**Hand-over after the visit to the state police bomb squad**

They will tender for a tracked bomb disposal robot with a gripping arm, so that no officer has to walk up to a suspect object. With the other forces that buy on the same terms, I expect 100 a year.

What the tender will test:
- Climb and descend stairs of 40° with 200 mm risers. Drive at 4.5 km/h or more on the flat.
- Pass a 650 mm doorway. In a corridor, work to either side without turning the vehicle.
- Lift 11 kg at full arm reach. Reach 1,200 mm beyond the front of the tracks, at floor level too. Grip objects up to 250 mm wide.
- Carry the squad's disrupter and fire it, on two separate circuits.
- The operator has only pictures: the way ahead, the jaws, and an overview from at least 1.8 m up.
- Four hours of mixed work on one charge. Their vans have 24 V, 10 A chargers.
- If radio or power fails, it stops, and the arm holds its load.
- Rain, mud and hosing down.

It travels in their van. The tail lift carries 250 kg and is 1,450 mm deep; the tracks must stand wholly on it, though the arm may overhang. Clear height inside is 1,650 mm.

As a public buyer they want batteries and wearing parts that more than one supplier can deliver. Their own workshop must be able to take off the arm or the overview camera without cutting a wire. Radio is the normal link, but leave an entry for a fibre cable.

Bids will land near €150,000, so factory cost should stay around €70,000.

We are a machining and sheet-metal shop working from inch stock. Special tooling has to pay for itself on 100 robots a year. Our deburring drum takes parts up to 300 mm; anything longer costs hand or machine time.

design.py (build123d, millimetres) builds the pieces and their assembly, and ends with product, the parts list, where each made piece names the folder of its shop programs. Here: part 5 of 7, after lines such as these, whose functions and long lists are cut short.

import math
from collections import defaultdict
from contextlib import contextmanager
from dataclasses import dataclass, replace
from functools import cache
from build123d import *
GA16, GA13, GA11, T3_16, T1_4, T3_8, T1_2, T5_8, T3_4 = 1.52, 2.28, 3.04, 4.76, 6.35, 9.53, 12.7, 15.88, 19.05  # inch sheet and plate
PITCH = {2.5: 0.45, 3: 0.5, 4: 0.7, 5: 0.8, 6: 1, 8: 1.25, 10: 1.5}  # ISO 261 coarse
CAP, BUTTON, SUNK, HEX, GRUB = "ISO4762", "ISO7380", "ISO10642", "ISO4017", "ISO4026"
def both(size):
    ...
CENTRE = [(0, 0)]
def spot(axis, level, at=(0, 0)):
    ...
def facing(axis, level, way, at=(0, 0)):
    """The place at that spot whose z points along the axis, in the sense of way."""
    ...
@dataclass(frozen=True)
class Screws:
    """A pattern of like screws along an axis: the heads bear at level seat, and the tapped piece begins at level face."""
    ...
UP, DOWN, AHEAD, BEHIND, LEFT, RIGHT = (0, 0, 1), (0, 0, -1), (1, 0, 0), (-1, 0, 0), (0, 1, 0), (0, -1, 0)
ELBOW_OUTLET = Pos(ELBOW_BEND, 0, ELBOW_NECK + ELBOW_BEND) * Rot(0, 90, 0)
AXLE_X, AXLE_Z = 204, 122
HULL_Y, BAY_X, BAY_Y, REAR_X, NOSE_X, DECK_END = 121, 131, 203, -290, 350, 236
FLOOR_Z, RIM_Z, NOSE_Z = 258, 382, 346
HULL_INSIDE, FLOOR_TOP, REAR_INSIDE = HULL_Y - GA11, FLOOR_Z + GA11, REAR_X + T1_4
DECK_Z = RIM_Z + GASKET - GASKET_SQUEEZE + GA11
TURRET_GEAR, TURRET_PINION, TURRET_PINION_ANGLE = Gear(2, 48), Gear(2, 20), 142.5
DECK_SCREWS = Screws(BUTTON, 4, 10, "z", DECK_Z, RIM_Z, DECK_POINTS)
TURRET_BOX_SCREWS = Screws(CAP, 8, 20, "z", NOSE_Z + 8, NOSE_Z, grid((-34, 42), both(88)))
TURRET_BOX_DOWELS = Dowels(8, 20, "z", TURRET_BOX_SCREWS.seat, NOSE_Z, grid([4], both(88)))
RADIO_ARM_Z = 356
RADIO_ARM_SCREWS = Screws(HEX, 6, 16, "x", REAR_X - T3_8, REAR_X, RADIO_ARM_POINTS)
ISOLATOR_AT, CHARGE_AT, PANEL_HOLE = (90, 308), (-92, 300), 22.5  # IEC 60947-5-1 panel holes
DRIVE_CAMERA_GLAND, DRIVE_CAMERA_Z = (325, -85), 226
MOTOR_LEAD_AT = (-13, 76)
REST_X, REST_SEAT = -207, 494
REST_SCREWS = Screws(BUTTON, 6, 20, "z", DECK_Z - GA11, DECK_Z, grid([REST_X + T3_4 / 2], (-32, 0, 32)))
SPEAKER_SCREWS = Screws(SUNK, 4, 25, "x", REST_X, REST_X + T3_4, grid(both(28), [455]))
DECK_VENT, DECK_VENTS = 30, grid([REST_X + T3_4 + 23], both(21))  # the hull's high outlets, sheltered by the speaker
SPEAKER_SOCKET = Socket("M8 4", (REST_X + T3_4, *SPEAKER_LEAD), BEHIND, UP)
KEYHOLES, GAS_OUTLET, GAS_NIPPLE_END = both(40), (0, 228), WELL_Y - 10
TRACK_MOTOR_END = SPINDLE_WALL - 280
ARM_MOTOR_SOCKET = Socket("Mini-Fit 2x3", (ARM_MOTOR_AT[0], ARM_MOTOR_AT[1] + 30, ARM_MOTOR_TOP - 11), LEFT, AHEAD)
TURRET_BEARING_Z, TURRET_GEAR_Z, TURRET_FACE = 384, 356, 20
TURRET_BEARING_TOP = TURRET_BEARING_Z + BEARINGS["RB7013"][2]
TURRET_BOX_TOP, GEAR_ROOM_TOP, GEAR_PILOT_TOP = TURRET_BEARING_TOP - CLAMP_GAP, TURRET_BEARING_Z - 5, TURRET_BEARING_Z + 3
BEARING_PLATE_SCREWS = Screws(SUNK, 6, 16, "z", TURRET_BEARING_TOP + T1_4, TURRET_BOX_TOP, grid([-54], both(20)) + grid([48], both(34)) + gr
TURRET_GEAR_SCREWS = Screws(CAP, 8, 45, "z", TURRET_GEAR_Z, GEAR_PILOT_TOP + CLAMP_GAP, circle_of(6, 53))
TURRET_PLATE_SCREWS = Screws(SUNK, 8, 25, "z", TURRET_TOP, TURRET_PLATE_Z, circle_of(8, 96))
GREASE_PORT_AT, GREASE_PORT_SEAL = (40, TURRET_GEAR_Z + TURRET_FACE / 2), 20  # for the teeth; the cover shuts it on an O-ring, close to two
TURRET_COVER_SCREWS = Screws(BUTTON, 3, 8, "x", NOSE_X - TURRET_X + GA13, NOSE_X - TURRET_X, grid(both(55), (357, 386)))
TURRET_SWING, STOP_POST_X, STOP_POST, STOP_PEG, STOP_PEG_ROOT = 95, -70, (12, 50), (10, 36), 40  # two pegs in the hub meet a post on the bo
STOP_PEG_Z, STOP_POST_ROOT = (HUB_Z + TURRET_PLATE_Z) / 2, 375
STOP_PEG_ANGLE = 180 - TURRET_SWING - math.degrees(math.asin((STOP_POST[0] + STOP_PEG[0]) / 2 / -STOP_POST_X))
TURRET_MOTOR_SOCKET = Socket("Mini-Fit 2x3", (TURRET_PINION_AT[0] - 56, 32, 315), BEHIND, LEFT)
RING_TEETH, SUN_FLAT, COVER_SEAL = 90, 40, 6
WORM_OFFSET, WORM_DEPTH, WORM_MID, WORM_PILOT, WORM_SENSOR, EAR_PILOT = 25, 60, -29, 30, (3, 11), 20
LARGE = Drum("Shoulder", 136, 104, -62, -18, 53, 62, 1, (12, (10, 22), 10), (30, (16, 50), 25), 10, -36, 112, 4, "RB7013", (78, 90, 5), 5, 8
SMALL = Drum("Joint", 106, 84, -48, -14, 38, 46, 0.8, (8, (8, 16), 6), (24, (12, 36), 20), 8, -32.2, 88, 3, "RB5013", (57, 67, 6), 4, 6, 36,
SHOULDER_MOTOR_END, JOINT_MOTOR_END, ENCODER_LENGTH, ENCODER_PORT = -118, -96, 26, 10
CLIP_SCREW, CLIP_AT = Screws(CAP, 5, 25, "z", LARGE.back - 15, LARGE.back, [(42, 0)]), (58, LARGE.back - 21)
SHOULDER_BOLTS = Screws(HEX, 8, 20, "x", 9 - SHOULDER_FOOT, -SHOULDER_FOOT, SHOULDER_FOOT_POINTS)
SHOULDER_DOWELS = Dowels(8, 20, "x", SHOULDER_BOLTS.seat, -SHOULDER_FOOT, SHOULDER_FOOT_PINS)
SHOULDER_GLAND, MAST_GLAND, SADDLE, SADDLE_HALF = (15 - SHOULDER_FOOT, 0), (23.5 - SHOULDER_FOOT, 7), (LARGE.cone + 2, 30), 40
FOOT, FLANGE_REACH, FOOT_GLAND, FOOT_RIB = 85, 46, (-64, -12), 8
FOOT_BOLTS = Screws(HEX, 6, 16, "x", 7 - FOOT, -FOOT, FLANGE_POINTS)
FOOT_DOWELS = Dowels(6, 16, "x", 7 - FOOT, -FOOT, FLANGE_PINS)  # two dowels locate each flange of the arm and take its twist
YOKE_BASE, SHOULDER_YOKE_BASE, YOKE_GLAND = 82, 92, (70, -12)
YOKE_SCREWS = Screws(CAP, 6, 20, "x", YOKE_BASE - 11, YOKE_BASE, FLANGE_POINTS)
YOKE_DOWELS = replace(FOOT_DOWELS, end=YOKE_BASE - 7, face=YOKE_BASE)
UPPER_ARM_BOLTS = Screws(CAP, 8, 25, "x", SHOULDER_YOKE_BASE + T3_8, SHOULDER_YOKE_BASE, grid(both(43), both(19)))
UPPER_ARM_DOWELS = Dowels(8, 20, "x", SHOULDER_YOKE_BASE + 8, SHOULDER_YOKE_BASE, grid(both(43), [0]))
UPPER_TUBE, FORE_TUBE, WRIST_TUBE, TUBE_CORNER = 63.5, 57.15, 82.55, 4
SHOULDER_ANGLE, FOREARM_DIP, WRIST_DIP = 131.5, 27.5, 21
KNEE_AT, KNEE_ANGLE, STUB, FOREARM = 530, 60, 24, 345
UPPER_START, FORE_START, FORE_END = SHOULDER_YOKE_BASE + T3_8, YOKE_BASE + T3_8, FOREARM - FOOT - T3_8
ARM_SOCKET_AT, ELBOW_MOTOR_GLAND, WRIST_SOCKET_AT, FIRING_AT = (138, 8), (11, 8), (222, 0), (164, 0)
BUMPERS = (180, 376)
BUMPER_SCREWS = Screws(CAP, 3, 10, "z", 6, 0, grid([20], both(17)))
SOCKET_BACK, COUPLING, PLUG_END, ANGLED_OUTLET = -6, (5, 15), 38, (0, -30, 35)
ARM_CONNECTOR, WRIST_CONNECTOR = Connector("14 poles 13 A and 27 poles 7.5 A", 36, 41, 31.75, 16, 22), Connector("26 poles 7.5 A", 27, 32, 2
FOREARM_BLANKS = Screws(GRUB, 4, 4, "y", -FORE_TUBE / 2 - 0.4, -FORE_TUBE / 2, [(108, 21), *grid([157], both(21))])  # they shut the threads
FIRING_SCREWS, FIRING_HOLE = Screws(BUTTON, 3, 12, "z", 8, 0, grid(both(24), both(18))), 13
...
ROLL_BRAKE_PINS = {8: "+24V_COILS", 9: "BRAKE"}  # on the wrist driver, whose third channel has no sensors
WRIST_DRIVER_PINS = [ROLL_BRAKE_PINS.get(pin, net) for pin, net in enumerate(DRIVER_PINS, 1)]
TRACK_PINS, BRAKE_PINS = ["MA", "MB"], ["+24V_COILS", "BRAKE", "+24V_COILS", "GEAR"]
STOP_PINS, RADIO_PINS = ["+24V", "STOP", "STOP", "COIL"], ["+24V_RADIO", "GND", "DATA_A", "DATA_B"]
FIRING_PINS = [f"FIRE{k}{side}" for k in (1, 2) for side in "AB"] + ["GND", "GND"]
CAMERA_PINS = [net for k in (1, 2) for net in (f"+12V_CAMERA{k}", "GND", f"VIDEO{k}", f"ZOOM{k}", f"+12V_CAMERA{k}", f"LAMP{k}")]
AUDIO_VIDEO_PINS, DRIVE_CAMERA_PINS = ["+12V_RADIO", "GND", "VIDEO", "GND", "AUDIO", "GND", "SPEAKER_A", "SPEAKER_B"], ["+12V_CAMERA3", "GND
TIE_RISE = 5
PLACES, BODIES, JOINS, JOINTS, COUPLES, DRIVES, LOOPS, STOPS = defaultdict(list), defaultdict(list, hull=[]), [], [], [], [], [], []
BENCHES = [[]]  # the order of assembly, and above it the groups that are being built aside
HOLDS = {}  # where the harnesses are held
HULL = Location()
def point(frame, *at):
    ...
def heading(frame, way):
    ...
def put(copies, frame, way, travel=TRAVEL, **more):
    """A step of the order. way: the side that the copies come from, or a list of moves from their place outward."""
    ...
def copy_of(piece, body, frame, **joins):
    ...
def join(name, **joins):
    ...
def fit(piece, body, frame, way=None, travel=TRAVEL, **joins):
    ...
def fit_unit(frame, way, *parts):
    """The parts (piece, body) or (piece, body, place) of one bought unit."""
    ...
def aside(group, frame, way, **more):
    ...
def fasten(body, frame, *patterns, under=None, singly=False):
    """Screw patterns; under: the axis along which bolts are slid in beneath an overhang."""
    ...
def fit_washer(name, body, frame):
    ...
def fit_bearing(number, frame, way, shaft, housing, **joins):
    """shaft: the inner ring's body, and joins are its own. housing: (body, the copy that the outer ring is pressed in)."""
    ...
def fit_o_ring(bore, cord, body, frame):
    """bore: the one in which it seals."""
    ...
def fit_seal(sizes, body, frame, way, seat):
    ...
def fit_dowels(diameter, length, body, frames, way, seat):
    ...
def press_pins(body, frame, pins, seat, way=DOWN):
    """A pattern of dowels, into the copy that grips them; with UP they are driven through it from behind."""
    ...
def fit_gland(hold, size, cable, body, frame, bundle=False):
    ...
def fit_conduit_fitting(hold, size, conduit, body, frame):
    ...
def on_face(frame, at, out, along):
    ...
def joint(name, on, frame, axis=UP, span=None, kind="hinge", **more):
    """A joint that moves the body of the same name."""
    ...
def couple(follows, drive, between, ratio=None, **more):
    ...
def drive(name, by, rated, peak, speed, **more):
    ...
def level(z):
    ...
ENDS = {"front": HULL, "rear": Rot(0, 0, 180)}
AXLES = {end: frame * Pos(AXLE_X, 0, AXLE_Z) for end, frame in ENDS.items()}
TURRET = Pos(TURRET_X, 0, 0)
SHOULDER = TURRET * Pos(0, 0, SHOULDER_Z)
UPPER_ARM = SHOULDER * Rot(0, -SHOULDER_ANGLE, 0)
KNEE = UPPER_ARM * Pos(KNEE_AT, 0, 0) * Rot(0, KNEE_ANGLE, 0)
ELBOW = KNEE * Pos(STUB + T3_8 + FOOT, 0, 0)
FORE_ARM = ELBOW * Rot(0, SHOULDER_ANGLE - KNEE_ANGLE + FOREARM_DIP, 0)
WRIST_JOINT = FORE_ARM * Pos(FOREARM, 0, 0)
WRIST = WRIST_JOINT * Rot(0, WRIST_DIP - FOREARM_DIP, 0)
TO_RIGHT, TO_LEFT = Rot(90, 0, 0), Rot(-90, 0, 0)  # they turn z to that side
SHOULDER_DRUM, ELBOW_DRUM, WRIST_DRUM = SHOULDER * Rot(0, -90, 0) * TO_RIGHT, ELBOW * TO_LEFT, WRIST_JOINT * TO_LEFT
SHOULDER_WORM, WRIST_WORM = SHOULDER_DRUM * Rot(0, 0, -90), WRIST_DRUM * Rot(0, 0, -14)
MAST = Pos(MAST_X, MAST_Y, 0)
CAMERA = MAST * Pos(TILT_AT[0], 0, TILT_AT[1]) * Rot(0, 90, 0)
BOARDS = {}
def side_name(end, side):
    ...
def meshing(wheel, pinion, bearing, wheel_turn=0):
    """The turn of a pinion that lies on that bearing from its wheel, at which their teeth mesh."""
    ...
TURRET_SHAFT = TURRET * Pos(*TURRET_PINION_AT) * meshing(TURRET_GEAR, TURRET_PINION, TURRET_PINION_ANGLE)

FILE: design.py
def build_turret():
    # The controller knows all angles. It lets the turret past 35 degrees, or slew with the upper arm under 35, only while the front articulators stand under 38,
    # which turret plate, arm and conduit clear.
    joint("turret", "hull", TURRET * level(TURRET_BEARING_Z), UP, both(TURRET_SWING))
    joint("turret pinion", "hull", TURRET_SHAFT * level(NOSE_Z))
    fit("Pinion bush", "hull", TURRET_SHAFT * level(NOSE_Z), UP, press="Nose plate-1")
    press_pins("hull", TURRET, TURRET_BOX_DOWELS, "Nose plate-1")
    pinion = fit("Turret pinion", "turret pinion", TURRET_SHAFT, UP)
    with aside("turret box", TURRET, UP):
        box = fit("Turret box", "hull", TURRET)
        fit("Pinion bush", "hull", TURRET_SHAFT * facing("z", GEAR_ROOM_TOP, -1), UP, press=box)
        fit_bearing("RB7013", TURRET * level(TURRET_BEARING_Z), UP, "turret", ("hull", box))
        plate = fit("Turret bearing plate", "hull", TURRET, UP)
        fit_o_ring(GREASE_PORT_SEAL, 2, "hull", TURRET * facing("x", TURRET_COVER_SCREWS.face - 1, 1, GREASE_PORT_AT))
        fit("Turret box cover", "hull", TURRET, AHEAD)
        fasten("hull", TURRET, BEARING_PLATE_SCREWS, TURRET_COVER_SCREWS)
        fit_seal((78, 90, 5), "hull", TURRET * level(TURRET_BEARING_TOP + 1), UP, plate)
        post, = fit_dowels(*STOP_POST, "hull", [TURRET * Pos(STOP_POST_X, 0, STOP_POST_ROOT)], UP, box)
        hub = fit("Turret hub", "turret", TURRET, UP)
        for side in both(1):
            peg, = fit_dowels(*STOP_PEG, "turret", [TURRET * Rot(0, 0, side * STOP_PEG_ANGLE) * facing("x", STOP_PEG_ROOT, 1, (0, STOP_PEG_Z))], UP, hub)
            STOPS.append({"joint": "turret", "at": side * TURRET_SWING, "between": [peg, post]})
        gear = fit("Turret gear", "turret", TURRET, DOWN)
        fasten("turret", TURRET, TURRET_GEAR_SCREWS)
        fit("Cable liner", "turret", TURRET, DOWN, press=gear)
    fasten("hull", TURRET, TURRET_BOX_SCREWS)  # box, plates and the shoulder's foot are bedded on flange sealant
    couple("turret pinion", "turret", (pinion, gear), -TURRET_GEAR.teeth / TURRET_PINION.teeth)
    with aside("turret plate", TURRET, UP):
        plate = fit("Turret plate", "turret", TURRET)
        post = fit("Mast post", "turret", HULL, UP, weld=plate)
        for x in GUSSETS:
            fit("Post gusset", "turret", Pos(x, 0, 0), LEFT, weld=[plate, post])
    fasten("turret", TURRET, TURRET_PLATE_SCREWS)


def leftward(frame):
    return UP if heading(frame, UP)[1] > 0 else DOWN


def build_planets(piece, stage, frame, turn, carrier, ring):
    """A stage's bushed planets, set into the ring gear for a carrier that stands at that turn; gives the first."""
    planets, rolling = [], -RING_TEETH / stage.planet.teeth
    for k in range(stage.count):
        angle = turn + 360 * k / stage.count
        place = frame * Rot(0, 0, angle) * Pos(stage.orbit, 0, stage.start) * Rot(0, 0, angle * rolling)
        body = joint(f"{carrier} planet {k + 1}", carrier, place * level(stage.width / 2), leftward(frame))
        with aside(body, frame, UP):
            planets.append(fit(piece, body, place))
            fit(piece + " bush", body, place, UP, press=planets[-1])
        couple(body, carrier, (planets[-1], ring), rolling, planet=True)
    return planets[0]


def build_drum(name, d, on, foot, frame, rating, yoke):
    """A joint drum with its foot and motor: two planetary stages in one ring gear."""
    ahead = heading(frame.inverse() * yoke, AHEAD)
    turn = math.degrees(math.atan2(ahead[1], ahead[0]))
    halfway, quick = frame * Rot(0, 0, turn * d.second.ratio), frame * Rot(0, 0, turn * d.second.ratio * d.first.ratio)
    housing = fit(f"{d.name} drum", on, frame)
    fit(f"{d.name} foot", on, foot, BEHIND, weld=housing)
    fast, middle = (joint(f"{name} {part}", on, frame * level(z), leftward(frame)) for part, z in (("sun", d.back - 20), ("carrier", d.second.start)))
    unit = name.capitalize()
    case, _, encoder, _, wheel = fit_unit(frame * level(d.back), DOWN, *((f"{unit} {part}", on) for part in ("worm case", "motor", "encoder", "angle sensor")), (f"{unit} worm wheel", fast, quick * level(d.back)))
    fasten(on, frame, d.motor_screws)
    tail = (SHOULDER_MOTOR_END if d is LARGE else JOINT_MOTOR_END) - ENCODER_LENGTH + 2
    fit("Encoder plug", on, frame * level(d.back) * facing("x", tail, -1, (WORM_OFFSET, WORM_MID)), UP, 10, press=encoder)
    drive(name, (case, wheel), *rating)
    press_pins(on, frame, d.dowels, housing)
    ring = fit(f"{d.name} ring gear", on, frame, UP, glue=housing)
    sun = fit(f"{d.name} input sun", fast, quick, UP)
    shaft_end = frame * facing("z", d.back - WORM_DEPTH, -1)
    fit_washer("large washer ISO 7093 M5", fast, shaft_end)
    fasten(fast, shaft_end, Screws(CAP, 5, 10, "z", 1.2, 0, CENTRE))
    couple(fast, middle, (sun, build_planets(f"{d.name} first planet", d.first, frame, turn * d.second.ratio, middle, ring)), d.first.ratio, planet=True)
    with aside(middle, frame, UP):
        carrier = fit(f"{d.name} first carrier", middle, halfway)
        sun = fit(f"{d.name} second sun", middle, halfway, UP, glue=carrier)
        press_pins(middle, halfway, d.first.pins, carrier)
    couple(middle, name, (sun, build_planets(f"{d.name} planet", d.second, frame, turn, name, ring)), d.second.ratio, planet=True)
    fit(f"{d.name} distance ring", on, frame, UP)
    with aside(f"{name} output", frame, UP):
        cover = fit(f"{d.name} cover", on, frame)
        fit_o_ring(d.ring, 2, on, frame * level(d.mouth - COVER_SEAL))
        fit_bearing(d.bearing, frame * level(d.bearing_levels[0]), DOWN, name, (on, cover))
        fit_seal(d.seal, on, frame * level(d.face - d.seal[2]), UP, cover)
        carrier = fit(f"{d.name} output carrier", name, yoke, DOWN)
        for pins in (d.second.pins, d.ear_dowels):
            press_pins(name, yoke, pins, carrier)
        fit(f"{d.name} spacer", name, frame, UP)
    fasten(on, frame, d.cover_screws)


FOOT_ELBOW = SHOULDER_DRUM * facing("z", LARGE.back, -1, SHOULDER_GLAND) * Rot(0, 0, 55)  # it points forward and up
ARM_SOCKET = UPPER_ARM * facing("z", -UPPER_TUBE / 2, -1, ARM_SOCKET_AT)
WRIST_SOCKET, FIRING_BLOCK = (FORE_ARM * facing("y", FORE_TUBE / 2, 1, at) for at in (WRIST_SOCKET_AT, FIRING_AT))

def build_arm():
    joint("shoulder", "turret", SHOULDER, LEFT, (SHOULDER_ANGLE - 180, SHOULDER_ANGLE))
    press_pins("turret", SHOULDER_DRUM, SHOULDER_DOWELS, "Turret plate-1")
    with aside("shoulder drum", HULL, UP):
        build_drum("shoulder", LARGE, "turret", SHOULDER_DRUM, SHOULDER_WORM, (430, 750, 8), UPPER_ARM * TO_RIGHT)
        HOLDS["foot"] = {"by": fit("Conduit elbow", "turret", FOOT_ELBOW, UP), "at": point(FOOT_ELBOW * ELBOW_OUTLET, 0, 0, 10), "along": heading(FOOT_ELBOW, AHEAD)}
        HOLDS["drum"] = {"by": fit("Conduit clip", "turret", SHOULDER_WORM, DOWN), "at": point(SHOULDER_WORM, *spot("y", 0, CLIP_AT)), "along": list(UP)}
        fasten("turret", SHOULDER_WORM, CLIP_SCREW)
        fit_gland("heel", 20, 9, "turret", SHOULDER_DRUM * facing("y", SADDLE_HALF, 1, MAST_GLAND), bundle=True)
    fasten("turret", SHOULDER_DRUM, SHOULDER_BOLTS, under="y")
    yoke = UPPER_ARM * TO_RIGHT
    press_pins("shoulder", yoke, UPPER_ARM_DOWELS, fit("Shoulder yoke", "shoulder", yoke, UP))
    fasten("shoulder", yoke, LARGE.ear_screws)
    with aside("upper arm", UPPER_ARM, AHEAD):
        tube = fit("Upper arm tube", "shoulder", UPPER_ARM)
        fit("Upper arm flange", "shoulder", yoke, BEHIND, weld=tube)
        flange = fit("Link flange", "shoulder", KNEE * Pos(STUB, 0, 0), AHEAD, weld=fit("Knee tube", "shoulder", KNEE, AHEAD, weld=tube))
        press_pins("shoulder", ELBOW_DRUM, FOOT_DOWELS, flange)
        for x in BUMPERS:
            seat = UPPER_ARM * facing("z", -UPPER_TUBE / 2, -1, (x, 0))
            bracket = fit("Bumper bracket", "shoulder", seat, UP)
            fasten("shoulder", seat, BUMPER_SCREWS)
            fit("Rest pad", "shoulder", seat * level(BUMPER_HEIGHT), UP, glue=bracket)
        fit("Data plate", "shoulder", UPPER_ARM * facing("z", UPPER_TUBE / 2, 1, (KNEE_AT - 2, 0)) * Rot(0, 0, 90), UP, glue=tube)
        fit_gland("elbow motor", 12, 4.5, "shoulder", KNEE * facing("y", -UPPER_TUBE / 2, -1, ELBOW_MOTOR_GLAND))
    fasten("shoulder", yoke, UPPER_ARM_BOLTS)

    joint("elbow", "shoulder", ELBOW, LEFT, (-186, 14))
    yoke = FORE_ARM * TO_LEFT
    with aside("elbow drum", ELBOW, AHEAD):
        build_drum("elbow", SMALL, "shoulder", ELBOW_DRUM, ELBOW_DRUM, (240, 420, 10), yoke)
        fit_conduit_fitting("knee", 16, 14, "shoulder", ELBOW_DRUM * facing("z", -UPPER_TUBE / 2, -1, FOOT_GLAND))
    fasten("shoulder", ELBOW_DRUM, FOOT_BOLTS, under="y")
    with aside("forearm", FORE_ARM, LEFT):
        tube = fit("Forearm tube", "elbow", FORE_ARM)
        for x, way, frame, pins in ((YOKE_BASE, BEHIND, yoke, YOKE_DOWELS), (FORE_END, AHEAD, WRIST_DRUM, FOOT_DOWELS)):
            press_pins("elbow", frame, pins, fit("Link flange", "elbow", FORE_ARM * Pos(x, 0, 0), way, weld=tube))
        fit("Elbow yoke", "elbow", yoke, BEHIND)
        fasten("elbow", yoke, YOKE_SCREWS)
        fasten("elbow", FORE_ARM, FOREARM_BLANKS)
        fit_conduit_fitting("fore in", 16, 14, "elbow", yoke * facing("z", -32, -1, YOKE_GLAND))
    fasten("elbow", yoke, SMALL.ear_screws)

    bent = WRIST_DIP - FOREARM_DIP
    joint("wrist", "elbow", WRIST_JOINT, LEFT, (-90 - bent, 90 - bent), after={"elbow": -70})
    with aside("wrist drum", FORE_ARM, AHEAD):
        build_drum("wrist", SMALL, "elbow", WRIST_DRUM, WRIST_WORM, (160, 280, 15), WRIST * TO_LEFT)
        fit_gland("wrist motor", 16, 5, "elbow", WRIST_DRUM * facing("z", -UPPER_TUBE / 2, -1, FOOT_GLAND))
    fasten("elbow", WRIST_DRUM, FOOT_BOLTS, under="y")
    wire_arm()
    for piece, body, frame, screws in (("Arm socket", "shoulder", ARM_SOCKET, ARM_CONNECTOR.screws), ("Wrist socket", "elbow", WRIST_SOCKET, WRIST_CONNECTOR.screws), ("Firing terminals", "elbow", FIRING_BLOCK, FIRING_SCREWS)):
        fit(piece, body, frame, UP)
        fasten(body, frame, screws)


def build_palm():
    """Roll spindle with the grip drive, and the palm with its rack and pinions."""
    travel = lambda angle: GRIP_PINION.radius * math.radians(angle)
    rack = WRIST * Pos(DRIVE_PIVOT[0] + travel(JAW_ANGLE), 0, 0)
    joint("rack", "roll", rack, AHEAD, (travel(JAW_SHUT - JAW_ANGLE), travel(JAW_OPEN - JAW_ANGLE)), "slide")
    joint("grip screw", "roll", WRIST * Pos(GRIP_MOTOR_FACE - 7, 0, 0), AHEAD)
    fit("Roll spindle", "roll", WRIST)
    motor = fit_unit(WRIST, BEHIND, ("Grip motor", "roll"), ("Grip screw", "grip screw"))
    fasten("roll", WRIST, GRIP_MOTOR_SCREWS)
    with aside("palm", WRIST, AHEAD):
        fit("Palm", "roll", WRIST)
        with aside("rack", rack, UP):
            nut = fit("Rack nut", "rack", rack)
            bush = fit("Rack bush", "rack", rack, AHEAD, press=nut)
        pinions = [fit("Grip pinion", body, jaw * Pos(*DRIVE_PIVOT) * Rot(0, 0, JAW_ANGLE), way) for (body, jaw), way in zip(JAWS.items(), (UP, DOWN))]
        fit("Palm lid", "roll", WRIST, UP)
        fasten("roll", WRIST, PALM_LID_SCREWS)
    fasten("roll", WRIST, PALM_SCREWS)
    couple("rack", "grip", (nut, pinions[0]), travel(1))
    couple("right grip", "rack", (pinions[1], nut), 1 / travel(1))
    couple("grip screw", "rack", (motor[1], bush), -360 / PITCH[10])
    drive("grip", motor, 55, 70, 7)


JAWS = {"grip": WRIST, "right grip": WRIST * Rot(180, 0, 0)}


def build_fingers():
    for (driven, jaw), hand in zip(JAWS.items(), ("left", "right")):
        inner, outer = (jaw * Pos(*pivot) * Rot(0, 0, JAW_ANGLE) for pivot in (DRIVE_PIVOT, IDLE_PIVOT))
        far = Pos(LINK, 0, 0)
        joint(driven, "roll", inner, UP, (JAW_SHUT - JAW_ANGLE, JAW_OPEN - JAW_ANGLE) if driven == "grip" else None)
        idle, finger = joint(f"{hand} idle link", "roll", outer), joint(f"{hand} finger", driven, inner * far)
        LOOPS.append({"between": [finger, idle], "at": point(outer * far, 0, 0, 0), "axis": heading(jaw, UP)})
        fit("Link pin", idle, outer, UP)
        for piece, body, frame in (("Drive link", driven, inner), ("Idle link", idle, outer)):
            fit(piece, body, frame * level(-LINK_Z - T1_4), DOWN)
            fit("Link pin", body, frame * far, UP)
        knuckle = inner * far * Rot(0, 0, -JAW_ANGLE)
        fit("Jaw pad", finger, knuckle, AHEAD, glue=fit("Finger", finger, knuckle, UP))
        for piece, body, frame in (("Drive link", driven, inner), ("Idle link", idle, outer)):
            fit(piece, body, frame * level(LINK_Z), UP)
            for end in (place * flip for place in (frame, frame * far) for flip in (HULL, Rot(180, 0, 0))):
                fit_washer("large washer ISO 7093 M6", body, end * level(LINK_Z + T1_4))
                fasten(body, end, LINK_SCREW)


EXTENSION_ACTUATOR = WRIST * Pos(EXTEND_PINS[0], ACTUATOR_Y, ACTUATOR_Z)
ARM_LAMP = WRIST * facing("y", CAMERA_PLATE_Y, -1, ARM_LAMP_AT)


INNER_INLET = WRIST * facing("z", SLIDE / 2 - SLIDE_WALL, -1, SLIDE_INLET)


def fit_inlet(hold, body, frame, tube, way):
    bore = frame * INLET_BORE
    HOLDS[hold] = {"by": fit("Cable inlet", body, frame, way, glue=tube), "at": point(bore, 0, 0, 0), "along": heading(bore, AHEAD)}


def build_wrist():
    yoke = WRIST * TO_LEFT
    with aside("wrist housing", WRIST, LEFT):
        housing = fit("Wrist housing", "wrist", WRIST)
        press_pins("wrist", yoke, YOKE_DOWELS, fit("Wrist flange", "wrist", WRIST * Pos(YOKE_BASE, 0, 0), BEHIND, weld=housing))
        fit("Actuator lug", "wrist", EXTENSION_ACTUATOR, UP, weld=housing)
        fit_inlet("outer inlet", "wrist", WRIST * facing("z", WRIST_HALF, 1, HOUSING_INLET), housing, UP)
        fit("Wrist yoke", "wrist", yoke, BEHIND)
        fasten("wrist", yoke, YOKE_SCREWS)
    fasten("wrist", yoke, SMALL.ear_screws)
    joint("extension", "wrist", WRIST * Pos(WRIST_END, 0, 0), AHEAD, (0, EXTENSION), "slide")
    joint("roll", "extension", WRIST * Pos(SLIDE_END, 0, 0), AHEAD)
    with aside("slide", WRIST, AHEAD):
        build_palm()
        with aside("roll housing", WRIST, BEHIND):
            block = fit("Roll housing", "extension", WRIST)
            for x, way in zip(ROLL_BEARINGS, (DOWN, UP)):
                fit_bearing("61808", WRIST * facing("x", x, 1), way, "roll", ("extension", block), glue="Roll spindle-1")
        cup = fit("Roll coupling", "roll", WRIST, BEHIND)
        fasten("roll", WRIST, CUP_SCREWS, CUP_SCREWS.opposite)
        stator, rotor = fit_unit(WRIST, BEHIND, ("Roll slip ring", "extension"), ("Roll slip ring rotor", "roll"))
        join(rotor, glue=cup)
        with aside("roll drive", WRIST, BEHIND):
            fit("Roll motor mount", "extension", WRIST, glue=stator)
            drive("roll", fit_unit(WRIST, BEHIND, ("Roll motor", "extension"), ("Roll motor shaft", "roll"), ("Roll brake", "extension"))[:2], 25, 40, 48)
            fasten("extension", WRIST, ROLL_MOTOR_SCREWS)
        fasten("roll", WRIST, CUP_SET_SCREW)
        with aside("slide tube", WRIST, BEHIND):
            fit_inlet("inner inlet", "extension", INNER_INLET, fit("Slide tube", "extension", WRIST), [(0, 0, 5), (-150, 0, 0)])
        fasten("extension", WRIST, MOUNT_SCREWS, MOUNT_SCREWS.opposite, ROLL_HOUSING_SCREWS, ROLL_HOUSING_SCREWS.opposite)
        with aside("front guide", WRIST, BEHIND):
            fit("Front guide", "wrist", WRIST)
            for piece in ("Slide wiper", "Wiper retainer"):
                fit(piece, "wrist", WRIST, AHEAD)
            fasten("wrist", WRIST, WIPER_SCREWS)
        fit("Rear guide", "extension", WRIST, BEHIND)
        fasten("extension", WRIST, REAR_GUIDE_SCREWS, REAR_GUIDE_SCREWS.opposite)
    fasten("wrist", WRIST, FRONT_GUIDE_SCREWS, FRONT_GUIDE_SCREWS.opposite)
    drive("extension", fit_unit(EXTENSION_ACTUATOR, UP, ("Extension actuator", "wrist"), ("Extension rod", "extension")), 400, 600, 15)
    for body, x in zip(("wrist", "extension"), EXTEND_PINS):
        fasten(body, WRIST * Pos(x, ACTUATOR_Y, ACTUATOR_Z), EYE_SCREW)
    build_fingers()
    for side, face in ((-1, "Accessory face"), (1, "Plain accessory face")):
        seat = WRIST * facing("y", side * WRIST_HALF, side, (BLOCK_X, 0))
        for piece, screws in (("Accessory block", BLOCK_SCREWS), (face, BLOCK_FACE_SCREWS)):
            fit(piece, "wrist", seat, UP)
            fasten("wrist", seat, screws)
    for piece, frame, way, screws in (("Camera plate", WRIST, RIGHT, CAMERA_PLATE_SCREWS), ("Arm camera", WRIST, UP, ARM_CAMERA_SCREWS), ("Lamp", ARM_LAMP, UP, LAMP_SCREWS)):
        fit(piece, "wrist", frame, way)
        fasten("wrist", frame, screws)


LOWER_ACTUATOR = on_face(MAST, (0, STRAP_OUT + EYE, LOWER_PIN), LEFT, UP)
UPPER_ACTUATOR = on_face(MAST, (0, -STRAP_OUT - EYE, UPPER_PIN), RIGHT, DOWN)


def fit_shoe(piece, body, stage, foot, pin):
    fit(piece, body, MAST * level(foot), DOWN)
    fit_dowels(SHOE_PIN, pin, body, [MAST * facing("x", -pin / 2, 1, (0, foot + 9))], UP, stage)


def build_mast():
    with aside("mast bracket", HULL, BEHIND):
        web = fit("Mast web", "turret", HULL)
        fit("Mast beam", "turret", HULL, AHEAD, weld=web)
        fit("Mast platform", "turret", HULL, BEHIND, weld=web)
        fit("Ball knob", "turret", facing("x", WEB_X + T1_2, 1, KNOB_AT), UP)
    fasten("turret", HULL, BEAM_SCREWS)
    with aside("mast column", HULL, UP):
        base = fit("Mast base", "turret", HULL)
        column = fit("Mast column", "turret", MAST, UP, weld=base)
        cap = fit("Shroud cap", "turret", MAST, UP, weld=[fit("Mast shroud", "turret", MAST, UP, weld=base), column])
        fit("Actuator lug", "turret", LOWER_ACTUATOR, AHEAD, weld=cap)
        fit("Cable outrigger", "turret", MAST, AHEAD, weld=column)
        fit("Latch guard", "turret", HULL, UP, weld=base)
        for wall, x, at in ((column, -COLUMN / 2, (0, 957)), ("Mast shroud-1", SHROUD_SHIFT - SHROUD[0] / 2, (-12, 630))):
            fit("Data plate", "turret", MAST * facing("x", x, -1, at), UP, glue=wall)
        fit_unit(HULL, UP, ("Toggle clamp", "turret"), ("Toggle grip", "turret"))
        fasten("turret", HULL, LATCH_SCREWS)
    fasten("turret", HULL, MAST_SCREWS)
    lower = joint("lower lift", "turret", MAST * level(COLUMN_TOP), UP, (0, LOWER_STROKE), "slide")
    upper = joint("upper lift", lower, MAST * level(STAGE_2_TOP), UP, (0, UPPER_STROKE), "slide")
    with aside("middle stage", MAST, UP):
        fit_shoe("Middle shoe", lower, fit("Middle stage", lower, MAST), STAGE_2_FOOT, 36)
    fit("Column guide", "turret", MAST, UP)
    fasten("turret", MAST, COLUMN_GUIDE_SCREWS, COLUMN_GUIDE_SCREWS.opposite)
    with aside("top stage", MAST, UP):
        flange = fit("Hood flange", upper, MAST)
        stage = fit("Top stage", upper, MAST, DOWN, weld=flange)
        fit("Actuator lug", upper, UPPER_ACTUATOR, UP, weld=fit("Mast hood", upper, MAST, DOWN, weld=flange))
        fit("Mast collar", lower, MAST, DOWN)
        fit_shoe("Top shoe", upper, stage, STAGE_3_FOOT, 24)
    fasten(lower, MAST, COLLAR_SCREWS, COLLAR_SCREWS.opposite)
    for piece, frame in (("Short strap", MAST), ("Long strap", MAST * Rot(0, 0, 180))):
        fit(piece, lower, frame, AHEAD)
        fasten(lower, frame, STRAP_SCREWS)
    # The two lifts are one axis of 610 mm: they share a driver, and run together
    drive(lower, fit_unit(LOWER_ACTUATOR, UP, ("Lower lift actuator", "turret"), ("Lower lift rod", lower)), 200, 300, 10)
    drive(upper, fit_unit(UPPER_ACTUATOR, RIGHT, ("Lift rod", lower), ("Upper lift actuator", upper)), 200, 300, 10)
    for frame, body, pins, screw in ((LOWER_ACTUATOR, "turret", LOWER_PINS, LOWER_ROD_SCREW), (UPPER_ACTUATOR, upper, UPPER_PINS, EYE_SCREW)):
        fasten(body, frame, EYE_SCREW)
        fasten(lower, frame * Pos(pins, 0, 0), screw)


HEAD_LAMP = CAMERA * Pos(HEAD_LAMP_X, LENS_AT[0], CAMERA_HALF)


def build_head():
    mast = "upper lift"
    joint("pan", mast, MAST * level(HEAD_Z + 7), UP, both(180))
    joint("tilt", "pan", CAMERA * Pos(0, HEAD_RIGHT + 5, 0), RIGHT, (0, TILT_SWING))
    with aside("pan bracket", MAST, UP):
        fit("Hood cap", mast, MAST)
        fit("Pan bracket", mast, MAST, UP)
        fit("Pan post", mast, MAST, UP)
        fasten(mast, MAST, BRACKET_SCREWS, POST_SCREWS)
    fasten(mast, MAST, CAP_SCREWS)
    with aside("head", MAST, UP):
        head = fit("Head housing", "pan", MAST)
        for k in (1, 0):
            fit_bearing("6804", MAST * level(HEAD_Z + 7 * k), DOWN, mast, ("pan", head))
            fit_bearing("6801", CAMERA * facing("y", HEAD_RIGHT + 5 * k, 1), DOWN, "tilt", ("pan", head), glue="Tilt shaft-1")
        stop, = press_pins("pan", MAST, TILT_STOP, head)
        gear = fit("Pan gear", mast, MAST, [(0, 0, 8), (0, 90, 0)])
    fasten(mast, MAST, PAN_GEAR_SCREW)
    shaft = MAST * Pos(PAN_MOTOR_X, 0, 0) * meshing(PAN_GEAR, PAN_PINION, 180)
    spin = joint("pan pinion", "pan", shaft * level(PAN_MOTOR_Z + 5))
    with aside("pan drive", MAST, [(0, 0, 8.5), (0, 90, 0)]):
        motor = fit_unit(MAST, None, ("Pan motor", "pan"), ("Pan motor shaft", spin, shaft))
        pinion = fit("Pan pinion", spin, shaft, DOWN, glue=motor[1])
    fasten("pan", MAST, PAN_MOTOR_SCREWS)
    couple(spin, "pan", (pinion, gear), PAN_GEAR.teeth / PAN_PINION.teeth, planet=True)
    drive("pan", motor, 3, 5, 30, brake=False)
    stator, rotor = fit_unit(MAST, [(0, 0, 26), (0, 90, 0)], ("Pan slip ring", mast), ("Pan slip ring rotor", "pan"))
    join(stator, glue="Pan post-1")
    join(rotor, glue=motor[0])
    with aside("camera", CAMERA, RIGHT):
        housing = fit("Camera housing", "tilt", CAMERA)
        STOPS.extend({"joint": "tilt", "at": end, "between": [pin, stop]} for end, pin in zip((0, TILT_SWING), press_pins("tilt", CAMERA, CAMERA_STOPS, housing)))
        for piece, frame, way, screws in (("Tilt shaft", CAMERA, LEFT, CAMERA_SCREWS), ("Zoom camera", CAMERA, RIGHT, ZOOM_SCREWS), ("Lamp", HEAD_LAMP, UP, LAMP_SCREWS)):
            fit(piece, "tilt", frame, way)
            fasten("tilt", frame, screws)
        fit("Camera window", "tilt", CAMERA, AHEAD, glue=housing)
        fit_gland("camera", 12, 2.2, "tilt", CAMERA * Pos(*CAMERA_GLAND, CAMERA_HALF))
    drive("tilt", fit_unit(MAST, LEFT, ("Tilt motor", "pan"), ("Tilt worm wheel", "tilt", CAMERA)), 3, 5, 20)
    fasten("pan", MAST, TILT_MOTOR_SCREWS)
    join("Tilt worm wheel-1", glue="Tilt shaft-1")


POLE = Pos(*POLE_AT)
KNUCKLE = POLE * Rot(0, 0, KNUCKLE_HEADING) * Pos(KNUCKLE_REACH, 0, KNUCKLE_Z)
UPPER_POLE = KNUCKLE * Pos(KNUCKLE_REACH, 0, -KNUCKLE_Z)


def build_radio():
    with aside("radio arm", HULL, BEHIND):
        arm = fit("Radio arm", "hull", HULL)
        fit("Radio arm foot", "hull", HULL, AHEAD, weld=arm)
        fit("Radio arm head", "hull", HULL, BEHIND, weld=arm)
        fit_gland("speaker", 12, 3, "hull", Pos(*SPEAKER_GLAND, RADIO_ARM_TOP))
    fasten("hull", HULL, RADIO_ARM_SCREWS)
    with aside("radio box", HULL, BEHIND):
        box = fit("Radio box", "hull", HULL)
        ends = [fit("Radio box floor", "hull", HULL, DOWN, weld=box), fit("Radio box top", "hull", HULL, UP, weld=box)]
        fit("Radio box rim", "hull", HULL, BEHIND, weld=[box, *ends])
        socket = fit("Pole socket", "hull", POLE, UP, weld=fit("Pole stand", "hull", POLE, UP, weld=ends[1]))
    fasten("hull", HULL, RADIO_BOX_SCREWS, singly=True)
    fit("Stop button", "hull", facing("y", RADIO_Y, 1, STOP_AT), UP)
    fit("Panel nut", "hull", facing("y", RADIO_INSIDE, -1, STOP_AT), [(0, 0, SWITCH_DEPTH), (0, -20, 0), (-150, 0, 0)])
    fit_gland("coax", 12, 5, "hull", Pos(*COAX_GLAND, RADIO_TOP))
    fit("Screw vent", "hull", Pos(*RADIO_VENT, RADIO_TOP), UP, 10)
    for at in WHIPS:
        fit_unit(Pos(*at, RADIO_TOP), UP, ("Whip base", "hull"), ("Whip coil", "hull"), ("Whip", "hull"))
    lower = fit("Lower knuckle", "hull", KNUCKLE, UP, glue=fit("Lower pole", "hull", POLE, UP, glue=socket))
    pin, = fit_dowels(STOP_PIN, 10, "hull", [KNUCKLE * facing("x", -6, 1, (STOP_RADIUS, 0))], UP, lower)
    upper = fit("Upper knuckle", "pole", KNUCKLE, AHEAD)
    fit("Video antenna", "pole", UPPER_POLE, UP, glue=fit("Upper pole", "pole", UPPER_POLE, UP, glue=upper))
    fit_washer("conical spring washer DIN 6796 M6", "hull", KNUCKLE * facing("x", 2 * KNUCKLE_REACH, 1))
    fasten("hull", KNUCKLE, KNUCKLE_SCREW)
    joint("pole", "hull", KNUCKLE, BEHIND, (0, FOLD), holds_by=[upper, lower])
    STOPS.extend({"joint": "pole", "at": end, "between": [upper, pin]} for end in (0, FOLD))


def close_covers():
    """After the harnesses."""
    fit("Head cover", "pan", MAST, LEFT)
    fasten("pan", MAST, HEAD_COVER_SCREWS)
    fit("Camera cover", "tilt", CAMERA, RIGHT)
    fasten("tilt", CAMERA, CAMERA_COVER_SCREWS)
    with aside("radio lid", HULL, BEHIND):
        fit("Radio gasket", "hull", HULL, AHEAD, glue=fit("Radio lid", "hull", HULL))
        for piece in ("Data radio", "Video radio", "Microphone"):
            fit(piece, "hull", HULL, AHEAD)
        fasten("hull", HULL, DATA_RADIO_SCREWS, VIDEO_RADIO_SCREWS, MICROPHONE_SCREWS)
        wire_microphone()
    fasten("hull", HULL, RADIO_LID_SCREWS)
    with aside("deck", HULL, [(0, 0, 5), (-30, 0, 0), (0, -450, 0)]):
        lid = fit("Deck lid", "hull", HULL)
        fit("Deck gasket", "hull", HULL, DOWN, glue=lid)
        for at in DECK_VENTS:
            fit("Vent membrane", "hull", Pos(*at, DECK_Z), UP, glue=lid)
        rest = fit("Arm rest", "hull", HULL, UP)
        fit("Rest pad", "hull", Pos(REST_X + T3_4 / 2, 0, REST_SEAT), UP, glue=rest)
        fit("Speaker", "hull", HULL, AHEAD)
        fasten("hull", HULL, REST_SCREWS, SPEAKER_SCREWS)
    fasten("hull", HULL, DECK_SCREWS, singly=True)


# ================================================================ wiring
# Rails
#   Battery: two 12 V 35 Ah in series. The charging socket has its own 15 A fuse ahead of the isolator, so the robot charges while it is off.
#   +24V, live: 60 A main fuse, isolator, rear bank of the fuse block. Controller 3 A, media board 3 A.
#   +24V_DRIVE: from the live rail through the contactor to the front bank. Track amplifiers, hull and arm driver 30 A each, wrist driver 10 A, mast driver 7.5 A.
#   12 V 3 A: converter on the media board. Each camera with its lamp, and the video transmitter, 1 A each.
#   5 V 0.5 A: a regulator on each board. Its controller, CAN transceiver, tachos and angle sensors; the speaker's amplifier.
# Drivers, inputs and cables: rated / peak current / fuse on the board. Each driver and track amplifier reads a shunt, and limits its motor to the peak current.
# The angle sensors are absolute over all the turns that their shafts make, and sit behind the slip clutches, so no axis needs homing.
# Each tacho and angle sensor has its own screen, whose drain is their ground, and a filter and clamp at the driver's input.
#   right and left track motor (25 / 31 / 30 A, in the fuse block), brake and gear shift (1 A, fuse 2 A): front and rear track amplifier J2 and J4; Front and Rear track harness
#   front (8 / 10 / 15 A) and rear articulator (8 / 10 / 12 A), turret (4.2 / 8.4 / 12 A): hull driver, channels 1 to 3; Hull motors harness
#   shoulder (8 / 14 / 15 A), elbow and wrist (5.2 / 9.1 / 12 A): arm driver, channels 1 to 3; Turret and Arm harness
#   extension (1.3 / 2 / 2.5 A), roll (1.6 / 2.6 / 3.5 A) with its brake, grip (3.4 / 4.3 / 5 A): wrist driver, channels 1 to 3; Turret, Arm and Wrist harness, roll slip ring, Grip harness
#   both lifts side by side (2.6 / 3.9 / 5 A, stopped by their own limit switches), pan and tilt (0.3 / 0.5 / 0.75 A): mast driver, channels 1 to 3; Turret and Mast harness, pan slip ring, Head harness
#   arm and head camera, and their lamps: media board J2, by the same harnesses. Drive camera: media board J5; its own cable
#   two firing circuits (2 A): controller J5; Turret and Arm harness, to the posts on the forearm. Their screen is grounded at J5, and has its own pin in the arm's plug
#   data radio (1 A), with the microphone: controller J4; video transmitter, sound and speaker: media board J4; Radio harness, and a coax to each antenna
#   stop button: in series with the contactor's coil and the firing supply on controller J2, so it cuts all drives, and track and roll brakes close; Stop harness
HARNESSES = []
HEAVY = "AWG8 silicone "
POWER_CONTACTS = {"amps": 16, "mm2": 1.5}  # the two large ones in the plug of each worm unit
HIGH_CURRENT = {"amps": 13, "mm2": 1.31}  # Mini-Fit Plus HCS contacts
FINE, AWG16, JACKET, SCREEN = 0.08, 1.31, 0.6, 0.5  # two sections in mm2, and what a jacket and a screen add across
CORE_D = {FINE: 0.7, 0.14: 0.85, 0.25: 1.1, 0.34: 1.2, 1: 1.8, AWG16: 2}
GAUGES = {FINE: "AWG28", 0.14: "AWG26", 0.25: "AWG24", 0.34: "AWG22", 1: "1 mm2", AWG16: "AWG16"}
SENSOR_NETS = ("+5V", "TACHO", "ANGLE")
CORE_COLOURS = ("red", "blue", "brown", "black", "white", "yellow", "orange", "grey", "green", "violet", "pink", "white-blue", "white-red", "white-green", "white-brown", "white-black", "white-yellow", "white-grey")

class Harness:
    """Laid after the last step so far. Ends are named as they are given; a run lists ends and holds, free lengths and leading points."""

    def __init__(self, name, **ends):
        self.ends, self.holds, self.runs, self.wires, self.cables = ends, {}, [], [], []
        self.entry = {"name": name, "after": BENCHES[-1][-1]["put"][-1], **vars(self)}
        HARNESSES.append(self.entry)

    def fork(self, name, at, along, frame=HULL, **hold):
        self.holds[name] = {**hold, "at": point(frame, *at), "along": heading(frame, Vector(along).normalized())}

    def breakout(self, name, body, at, along, frame):
        """A trunk cable's jacket ends here, and its cores go on in thinner jackets."""
        self.ends[name] = {"by": "strip", "body": body, "at": point(frame, *at), "along": heading(frame, Vector(along).normalized())}

    def tie(self, name, on, at, out, along, bundle, frame=HULL):
        """A tie mount bonded to a face of that copy."""
        body = next(body for body, copies in BODIES.items() if on in copies)
        seat = on_face(frame, at, out, along)
        mount = copy_of("Tie mount", body, seat, glue=on)
        from_under_the_rim = [(-35, 0, 0), (0, 0, 130)] * ("hull side" in on)
        put([mount], frame, [tuple(Vector(out) * 22), *from_under_the_rim])
        self.entry["after"] = mount
        self.fork(name, (0, 0, TIE_RISE + bundle / 2 + 0.2), AHEAD, seat, tie=mount)

    def run(self, *via, cover=None, frame=HULL):
        self.holds.update({name: HOLDS[name] for name in via if name in HOLDS})
        via = [point(frame, *stop) if isinstance(stop, tuple) else stop for stop in via]
        self.runs.append({"via": via, "cover": cover} if cover else via)

    def wire(self, net, start, end, size, amps):
        self.wires.append([net, start, end, size, amps])

    def cable(self, start, end, cores, power=FINE, amps=0.3, screened=False, lighter=(), drained=False):
        """cores: net, pin at the start, pin at the end. Supply, motor and lamp cores have the section power and carry amps, but for the motors that lighter names.
        drained: each ground is the drain of a screen, which in a motor's cable lies round the sensor's cores alone."""
        listed, widths = [], []
        for n, (net, a, b) in enumerate(cores):
            heavy = n < 2 and not drained or net.startswith(("M", "+12V", "LAMP", "FIRE"))
            section, current = dict(lighter).get(net[:2], (power, amps)) if heavy else (FINE, 0.02)
            drain = drained and net == "GND"
            listed.append([net, str(a), str(b), f"{'screen' if drain else CORE_COLOURS[n]} {section} mm2", current])
            if drain and not screened:
                widths.append(1.2 * math.sqrt(len(SENSOR_NETS)) * CORE_D[FINE] + SCREEN)
            elif not drain and (screened or not net.startswith(SENSOR_NETS)):
                widths.append(CORE_D[section])
        inner = drained and not screened and any(net == "GND" for net, _, _ in cores)
        self.cables.append({
            "kind": f"{len(cores)}x{max(float(core[3].split()[1]) for core in listed):g} PTFE {'screened ' * screened}robot cable{', sensor cores screened apart' * inner}",
            "d": round(1.2 * math.hypot(*widths) + JACKET + SCREEN * screened, 1), "from": start, "to": end, "cores": listed,
        })

    def carry(self, circuit, start, end, loose=False):
        """One stretch of a circuit's cable. start, end: an end's name, or that and the circuits that share its plug.
        loose: without a common jacket, as twisted pairs of single wires and a thin screened cable for each sensor."""
        def pins(stop, alone):
            name, sharing = stop if isinstance(stop, tuple) else (stop, [circuit])
            first = 1 + sum(len(CIRCUITS[other].pins) for other in sharing[:sharing.index(circuit)])
            return name, alone if "board" in self.ends[name] else range(first, first + len(alone))

        c = CIRCUITS[circuit]
        (start, start_pins), (end, end_pins) = pins(start, c.pins), pins(end, c.pins)
        cores = list(zip((c.nets[pin - 1] for pin in c.pins), start_pins, end_pins))
        if c.screened or not loose:
            self.cable(start, end, cores, c.section, c.amps, c.screened, c.lighter, c.drained)
            return
        for n, (net, a, b) in enumerate(cores):
            if net == SENSOR_NETS[0]:
                self.cable(start, end, cores[n:n + len(SENSOR_NETS) + 1], screened=True, drained=True)
            elif not net.startswith(("GND", *SENSOR_NETS)):
                section, amps = dict(c.lighter).get(net[:2], (c.section, c.amps)) if net.startswith("M") else (FINE, 0.13)
                own_plug = f"{start} power" in self.ends and net in FIRST_MOTOR_PINS
                source = f"{start} power.{FIRST_MOTOR_PINS.index(net) + 1}" if own_plug else f"{start}.{a}"
                self.wire(net, source, f"{end}.{b}", f"{GAUGES[section]} PTFE {CORE_COLOURS[n]}", amps)

    def branch(self, circuit, breakout, arriving=None, **branches):
        """From a breakout, one cable to each end; branches: each end's pins on the board. arriving: the pins whose cores reach the breakout, if not all."""
        c = CIRCUITS[circuit]
        for end, some in branches.items():
            self.cable(breakout, end, [(net, (arriving or c.pins).index(pin) + 1, n) for net, pin, n in in_order(c.nets, some)], c.section, c.amps, c.screened, c.lighter, c.drained)


def channel_pins(k):
    """A driver's two pins for a motor, and four for its tacho and angle sensor."""
    return 3 * k + 7, 3 * k + 9, 3 * k - 2, 3 * k + 8, 3 * k - 1, 3 * k


@dataclass(frozen=True)
class Circuit:
    """The cores of one cable, by their pins on a board's socket."""
    board: str
    nets: list
    pins: tuple
    section: float = FINE
    amps: float = 0.3
    screened: bool = False
    lighter: tuple = ()
    drained: bool = True


WRIST_BRANCHES = {"ring": channel_pins(3)[:2], "extension": channel_pins(1), "roll": (*channel_pins(2), *ROLL_BRAKE_PINS)}
SLIDE_PINS = WRIST_BRANCHES["ring"] + WRIST_BRANCHES["roll"]
CIRCUITS = {
    "front": Circuit("hull", DRIVER_PINS, channel_pins(1), AWG16, 8),
    "rear": Circuit("hull", DRIVER_PINS, channel_pins(2), 1, 8),
    "turret": Circuit("hull", DRIVER_PINS, channel_pins(3), 1, 4.2),
    "shoulder": Circuit("arm", DRIVER_PINS, channel_pins(1), AWG16, 8),
    "elbow": Circuit("arm", DRIVER_PINS, channel_pins(2), 1, 5.2),
    "pitch": Circuit("arm", DRIVER_PINS, channel_pins(3), 1, 5.2),
    "hand": Circuit("wrist", WRIST_DRIVER_PINS, sum(WRIST_BRANCHES.values(), ()), 0.34, 3.4, lighter=(("M1", (0.14, 1.3)), ("M2", (0.25, 1.6)))),
    "sight": Circuit("media", CAMERA_PINS, range(1, 7), amps=0.4, screened=True, drained=False),
    "firing": Circuit("control", FIRING_PINS, range(1, 6), 0.14, 0.02, screened=True),  # dead but for a shot's 10 ms
    "low": Circuit("mast", DRIVER_PINS, channel_pins(1)[:2], 0.34, 1.3),
    "high": Circuit("mast", DRIVER_PINS, channel_pins(1)[:2], 0.34, 1.3),
    "head": Circuit("mast", DRIVER_PINS, channel_pins(2) + channel_pins(3)),
    "zoom": Circuit("media", CAMERA_PINS, range(7, 13), amps=0.4, screened=True, drained=False),
}
# The plug pairs at which the sub-assemblies part, and the circuits in each from pin 1 onward.
ARM_PAIR, WRIST_PAIR = ("arm pair", ["elbow", "pitch", "hand", "sight", "firing"]), ("wrist pair", ["hand", "sight"])
MAST_PAIR, HEAD_PAIR = ("mast pair", ["head", "zoom", "high"]), ("head pair", ["head", "zoom"])


def in_order(nets, pins):
    """Cores from those pins of a board's socket to pin 1 onward."""
    return [(nets[pin - 1], pin, n) for n, pin in enumerate(pins, 1)]


def on_board(board, ref):
    return {"board": BOARDS[board][0], "ref": ref, "keyed": "by the length and label of its branch"}


def terminal(on, by, at, out, frame=HULL, row=None, **more):
    return {"on": on, "by": by, "at": point(frame, *at), "out": heading(frame, Vector(out).normalized()), **({"row": heading(frame, row)} if row else {}), **more}


def plug(on, socket, frame=HULL, **more):
    return terminal(on, socket.plug, socket.at, socket.out, frame, socket.row, **({"exit": heading(frame, socket.exit)} if socket.exit else {}), **more)


def threaded_plug(on, socket, frame=HULL, **more):
    """Its housing goes on once the cable has passed its glands."""
    return plug(on, socket, frame, fitted_in_place=True, **more)


def circular(poles, half, on, frame):
    """A drawn half of a circular pair; the socket's contacts are clicked in once its cables are through their tube."""
    socket = "socket" in half
    return terminal(on, f"M23 {poles}", (0, 0, SOCKET_BACK if socket else PLUG_END), DOWN if socket else UP, frame, drawn=half, fitted_in_place=True)


def heavy_lead(name, net, colour, start, way, end):
    lead = Harness(name, start=start, end=end)
    lead.run("start", *way, "end")
    lead.wire(net, "start.1", "end.1", HEAVY + colour, 50)


def battery_post(end, post, out):
    return terminal(f"Battery-{1 + (end == 'rear')}", "ring M6", (*BATTERY_POSTS[post], BATTERY_TOP + POST_HEIGHT), out, ENDS[end], UP)


def wire_battery_link():
    heavy_lead("Battery link", "+12V_LINK", "blue", battery_post("front", 1, RIGHT), [325, (45, 0, 236)], battery_post("rear", 0, RIGHT))


def lay_gas_hose(hand, end, nipple):
    """What a battery gives off on charge is led outside, and never enters the hull."""
    hose = Harness(f"{hand.capitalize()} gas hose", battery=terminal(f"Battery-{1 + (end == 'rear')}", "fitting", spot("y", BATTERY_SPOUT, GAS_OUTLET), LEFT, ENDS[end]),
                   cover=terminal(nipple, "fitting", spot("y", GAS_NIPPLE_END, GAS_OUTLET), RIGHT, ENDS[end]))
    hose.run("battery", 54, "cover")
    hose.cables.append({"kind": "PU hose 6x4", "d": 6, "from": "battery", "to": "cover"})


def wire_power():
    block = lambda name, out, rise=0: terminal("Fuse block-1", "ring M5", (*BLOCK_STUDS[name], FUSE_BLOCK_TOP + rise), out, row=UP)
    fuse = lambda k, out: terminal("Main fuse-1", "ring M5", (*MAIN_FUSE_STUDS[k], MAIN_FUSE_TOP), out, row=UP)
    contactor = lambda k, out: terminal("Contactor-1", "ring M5", (*CONTACTOR_STUDS[k], CONTACTOR_TOP), out, row=UP)
    isolator = lambda side: terminal("Isolator-1", "screw", (REAR_X + SWITCH_DEPTH, ISOLATOR_AT[0], ISOLATOR_AT[1] + 5 * side), AHEAD)
    heavy_lead("Battery plus", "BATTERY", "red", battery_post("front", 0, AHEAD), [145, (0, 160, 250), (18, 128, 286)], fuse(1, LEFT))
    heavy_lead("Battery minus", "GND", "black", battery_post("rear", 1, BEHIND), [200, (-5, -158, 252), (-15, -128, 285), (-48, -70, 286)], block("minus", RIGHT))
    heavy_lead("Isolator feed", "FUSED", "red", fuse(0, BEHIND), [230, (-110, 72, 294), (-190, 98, 302)], isolator(-1))
    heavy_lead("Live feed", "+24V", "red", isolator(1), [240, (-190, 98, 313), (-110, 66, 308), (-62, 52, 298)], block("live", LEFT))
    heavy_lead("Contactor feed", "+24V", "red", block("live", (-1, -1, 0), 1.5), [130, (-78, -25, 298), (-58, -64, 311)], contactor(0, BEHIND))
    heavy_lead("Drives feed", "+24V_DRIVE", "red", contactor(1, AHEAD), [75, (50, -60, 300)], block("drives", RIGHT))
    first, second, third = DRIVE_WAYS
    for board, way, side, gauge, amps, *route in (
        ("control", LIVE_WAY, 1, 20, 1, 165, (-38, 45, 322), (-92, 96, 322)),
        ("media", LIVE_WAY, -1, 20, 2, 240, (-30, -44, 322), (10, -100, 335), (90, -100, 322)),
        ("hull", first, 1, 12, 20.2, 280, (-15, 30, 338), (-120, 52, 334), (-188, 28, 328)),
        ("mast", second, 1, 16, 3.2, 320, (5, 50, 325), (-120, 70, 334), (-212, 76, 326)),
        ("front", third, 1, 12, 25, 220, (38, 45, 328), (96, 150, 335)),
        ("wrist", first, -1, 16, 6.5, 285, (-15, -22, 326), (-120, -42, 318), (-212, -32, 320)),
        ("arm", second, -1, 12, 18.4, 290, (2, -36, 336), (-120, -62, 330), (-186, -78, 326)),
        ("rear", third, -1, 12, 25, 275, (22, -52, 340), (-92, -152, 338)),
    ):
        block_end = terminal("Fuse block-1", "spade 6.3", (way, 19 * side, FUSE_BLOCK_TOP), UP, row=AHEAD, pitch=8, amps=30)
        lead = Harness(f"{board.capitalize()} board supply", block=block_end, board=on_board(board, "J1"))
        lead.run("block", *route, "board")
        for pin, net, colour in ((1, "GND", "black"), (2, "+24V" if way == LIVE_WAY else "+24V_DRIVE>+24V", "red")):
            lead.wire(net, f"block.{pin}", f"board.{pin}", f"AWG{gauge} silicone {colour}", amps)

    charger = Harness("Charging lead", plus=terminal("Main fuse-1", "ring M5", (*CHARGE_STUD, MAIN_FUSE_TOP), BEHIND, row=UP), minus=block("minus", (-1, -1, 0), 1.5),
                      socket=terminal("Charging socket-1", "solder", (REAR_X + SWITCH_DEPTH / 2, *CHARGE_AT), AHEAD, row=UP, pitch=7))
    charger.fork("fork", (-85, -62, 326), (-2, -1, 0))
    charger.run("plus", 185, (-14, 36, 302), (-16, 0, 312), (-30, -34, 334), "fork", 205, (-130, -84, 326), (-215, -100, 305), "socket")
    charger.run("minus", 70, "fork")
    charger.wire("GND", "minus.1", "socket.1", "AWG16 silicone black", 10)
    charger.wire("CHARGE", "plus.1", "socket.2", "AWG16 silicone red", 10)

    stop = Harness("Stop", board=on_board("control", "J2"), button=terminal("Stop button-1", "spade 4.8", (STOP_AT[0], RADIO_Y - SWITCH_DEPTH, STOP_AT[1]), RIGHT, row=UP, pitch=9),
                   coil=terminal("Contactor-1", "spade 4.8", (CONTACTOR_AT[0], CONTACTOR_AT[1] - 15, CONTACTOR_TOP), UP, row=AHEAD, pitch=9))
    stop.fork("fork", (-60, 109, 325), UP)
    stop.tie("wall", "Radio box-1", (RADIO_FRONT - GA11, 16, 430), BEHIND, UP, 3.5)
    stop.run("board", 40, "fork")
    stop.run("fork", 495, (-90, 95, 355), (-200, 24, 362), (-300, 18, RADIO_ARM_Z), (-420, 18, RADIO_ARM_Z), (-426, 16, 385), "wall", 110, (-432, 16, 495), "button", cover="sleeve")
    stop.run("fork", 245, (-40, 80, 350), (0, -60, 350), "coil")
    for pin, (net, end, colour) in enumerate(zip(STOP_PINS, ("button.1", "button.2", "coil.1", "coil.2"), ("red", "orange", "orange", "grey")), 1):
        stop.wire(net, f"board.{pin}", end, "AWG20 PTFE " + colour, 0.2)


def wire_hull():
    nodes = ("control", "hull", "mast", "arm", "wrist", "rear", "front", "media")
    bus = Harness("CAN bus", **{node: on_board(node, "J3") for node in nodes})
    bus.run("control", 190, (-108, 145, 308), (-125, 100, 300), (-185, 80, 302), "hull", 95, (-212, 50, 308), "mast", 75, (-212, 0, 305), "arm", 95, (-212, -50, 306), "wrist",
            155, (-205, -92, 304), (-120, -100, 304), "rear", 405, (-80, -104, 304), (20, -104, 300), (72, -60, 316), (72, 40, 304), (96, 90, 304), "front",
            325, (112, 85, 306), (150, -10, 296), (120, -90, 304), (112, -150, 304), "media")
    for a, b in zip(nodes, nodes[1:]):
        bus.cable(a, b, in_order(BUS_PINS, (1, 2, 3)), amps=0.05, screened=True)

    for k, (end, frame) in enumerate(ENDS.items(), 1):
        x, y = AXLE_X + MOTOR_LEAD_AT[0], MOTOR_LEAD_AT[1]
        track = Harness(f"{end.capitalize()} track", power=on_board(end, "J2"), brake=on_board(end, "J4"), motor=terminal(f"Track motor-{k}", "lead", (x, -TRACK_MOTOR_END, AXLE_Z), LEFT, frame, AHEAD))
        track.tie("side", f"{side_name(end, 1).capitalize()} hull side-1", (146, HULL_INSIDE, 318), RIGHT, UP, 9.2, frame)
        track.fork("fork", (82, 128, 346), (-2, 1, 0), frame)
        track.run("motor", 259, (x, y, 165), (x - 1, y, 220), (155, 82, 251), (136, 96, 275), "side", 95, (125, 108, 352), "fork", 60, "power", cover="braid", frame=frame)
        track.run("fork", 95, (60, 155, 330), "brake", frame=frame)
        for pin, colour in enumerate(("red", "blue")):
            track.wire(TRACK_PINS[pin], f"power.{pin + 1}", f"motor.{pin + 1}", "AWG12 silicone " + colour, 25)
        for pin, (net, colour) in enumerate(zip(BRAKE_PINS, CORE_COLOURS), 1):
            track.wire(net, f"brake.{pin}", f"motor.{pin + 2}", "AWG24 PTFE " + colour, 0.5)

    motors = Harness("Hull motors", driver=on_board("hull", "J2") | HIGH_CURRENT, turret=plug("Turret motor-1", TURRET_MOTOR_SOCKET, TURRET, **HIGH_CURRENT),
                     **{end: plug(f"Articulator motor-{k}", ARM_MOTOR_SOCKET, AXLES[end], **HIGH_CURRENT) for k, end in enumerate(ENDS, 1)})
    motors.ends["driver power"] = on_board("hull", "J4")
    motors.fork("rear fork", (-157, 50, 335), UP)
    motors.fork("front fork", (80, 56, 345), AHEAD)
    motors.run("driver", 40, "rear fork", 255, (-125, 56, 358), (0, 56, 358), "front fork", 105, (140, 42, 322), "turret", cover="braid")
    motors.run("driver power", 51, "rear fork", cover="twisted")
    motors.run("rear fork", 150, (-155, 20, 356), (-135, -45, 342), "rear")
    motors.run("front fork", 54, "front")
    for end in ("front", "rear", "turret"):
        motors.carry(end, "driver", end, loose=True)

    camera = Harness("Drive camera", media=on_board("media", "J5") | {"fitted_in_place": True}, lens=terminal("Drive camera-1", "lead", (DRIVE_CAMERA_GLAND[0], -18, DRIVE_CAMERA_Z), RIGHT))
    camera.tie("side", "Right hull side-1", (170, -HULL_INSIDE, 305), LEFT, AHEAD, 3.1)
    camera.run("media", 140, (75, -98, 312), "side", 205, (300, -98, 300), "nose", 95, (325, -62, 212), "lens")
    camera.cable("media", "lens", in_order(DRIVE_CAMERA_PINS, (1, 2, 3)), 0.25, screened=True)


def wire_radios():
    radio = Harness("Radio", control=on_board("control", "J4"), media=on_board("media", "J4"), data=plug("Data radio-1", DATA_SOCKET), video=plug("Video radio-1", VIDEO_SOCKET),
                    horn=threaded_plug("Speaker-1", SPEAKER_SOCKET, after="@deck"))
    radio.fork("hull fork", (-190, 0, 362), BEHIND)
    radio.fork("arm fork", (-300, 0, RADIO_ARM_Z - 4), BEHIND)
    radio.fork("box fork", (-435, 0, RADIO_ARM_Z), BEHIND)
    radio.run("control", 260, (-72, 140, 345), (-135, 50, 367), "hull fork")
    radio.run("media", 360, (40, -150, 345), (-110, -30, 365), "hull fork")
    radio.run("hull fork", 115, "arm fork", 140, "box fork", cover="braid")
    radio.run("arm fork", 52, "speaker", 145, (-305, -2, 430), "horn")
    radio.run("box fork", 125, (-462, -55, 365), "data")
    radio.run("box fork", 125, (-462, 55, 365), "video")
    radio.cable("control", "data", in_order(RADIO_PINS, (1, 2, 3, 4)), screened=True)
    for end, pins, first, section in (("video", (1, 2, 3, 4), 1, 0.14), ("data", (5, 6), 5, 0.14), ("horn", (7, 8), 1, 0.25)):
        radio.cable("media", end, [(AUDIO_VIDEO_PINS[pin - 1], pin, n) for n, pin in enumerate(pins, first)], section, screened=True)
    for k, (port, at) in enumerate(zip(AERIAL_PORTS, WHIPS), 1):
        coax = Harness(f"Whip coax {k}", radio=plug("Data radio-1", port), whip=plug(f"Whip base-{k}", WHIP_PORT, Pos(*at, RADIO_TOP)))
        coax.run("radio", 110, "whip")
        coax.cables.append({"kind": "coax RG178", "d": 1.8, "from": "radio", "to": "whip"})
    coax = Harness("Video coax", radio=threaded_plug("Video radio-1", AERIAL_PORTS[2]), antenna=plug("Video antenna-1", ANTENNA_PORT, UPPER_POLE))
    beside = POLE_D / 2 + 2.7
    for name, pole, frame, z in (("low", "Lower pole-1", POLE, 770), ("high", "Lower pole-1", POLE, 900), ("top", "Upper pole-1", UPPER_POLE, 1150)):
        coax.fork(name, (0, beside, z), UP, frame, tie=pole)
    coax.run("radio", 140, "coax", 255, (-445, 36, 640), (-472, 66, 695), "low", 132, "high", 268, (-402, 64, 1020), "top", 88, "antenna")
    coax.cables.append({"kind": "coax RG400 brown", "d": 5, "from": "radio", "to": "antenna"})
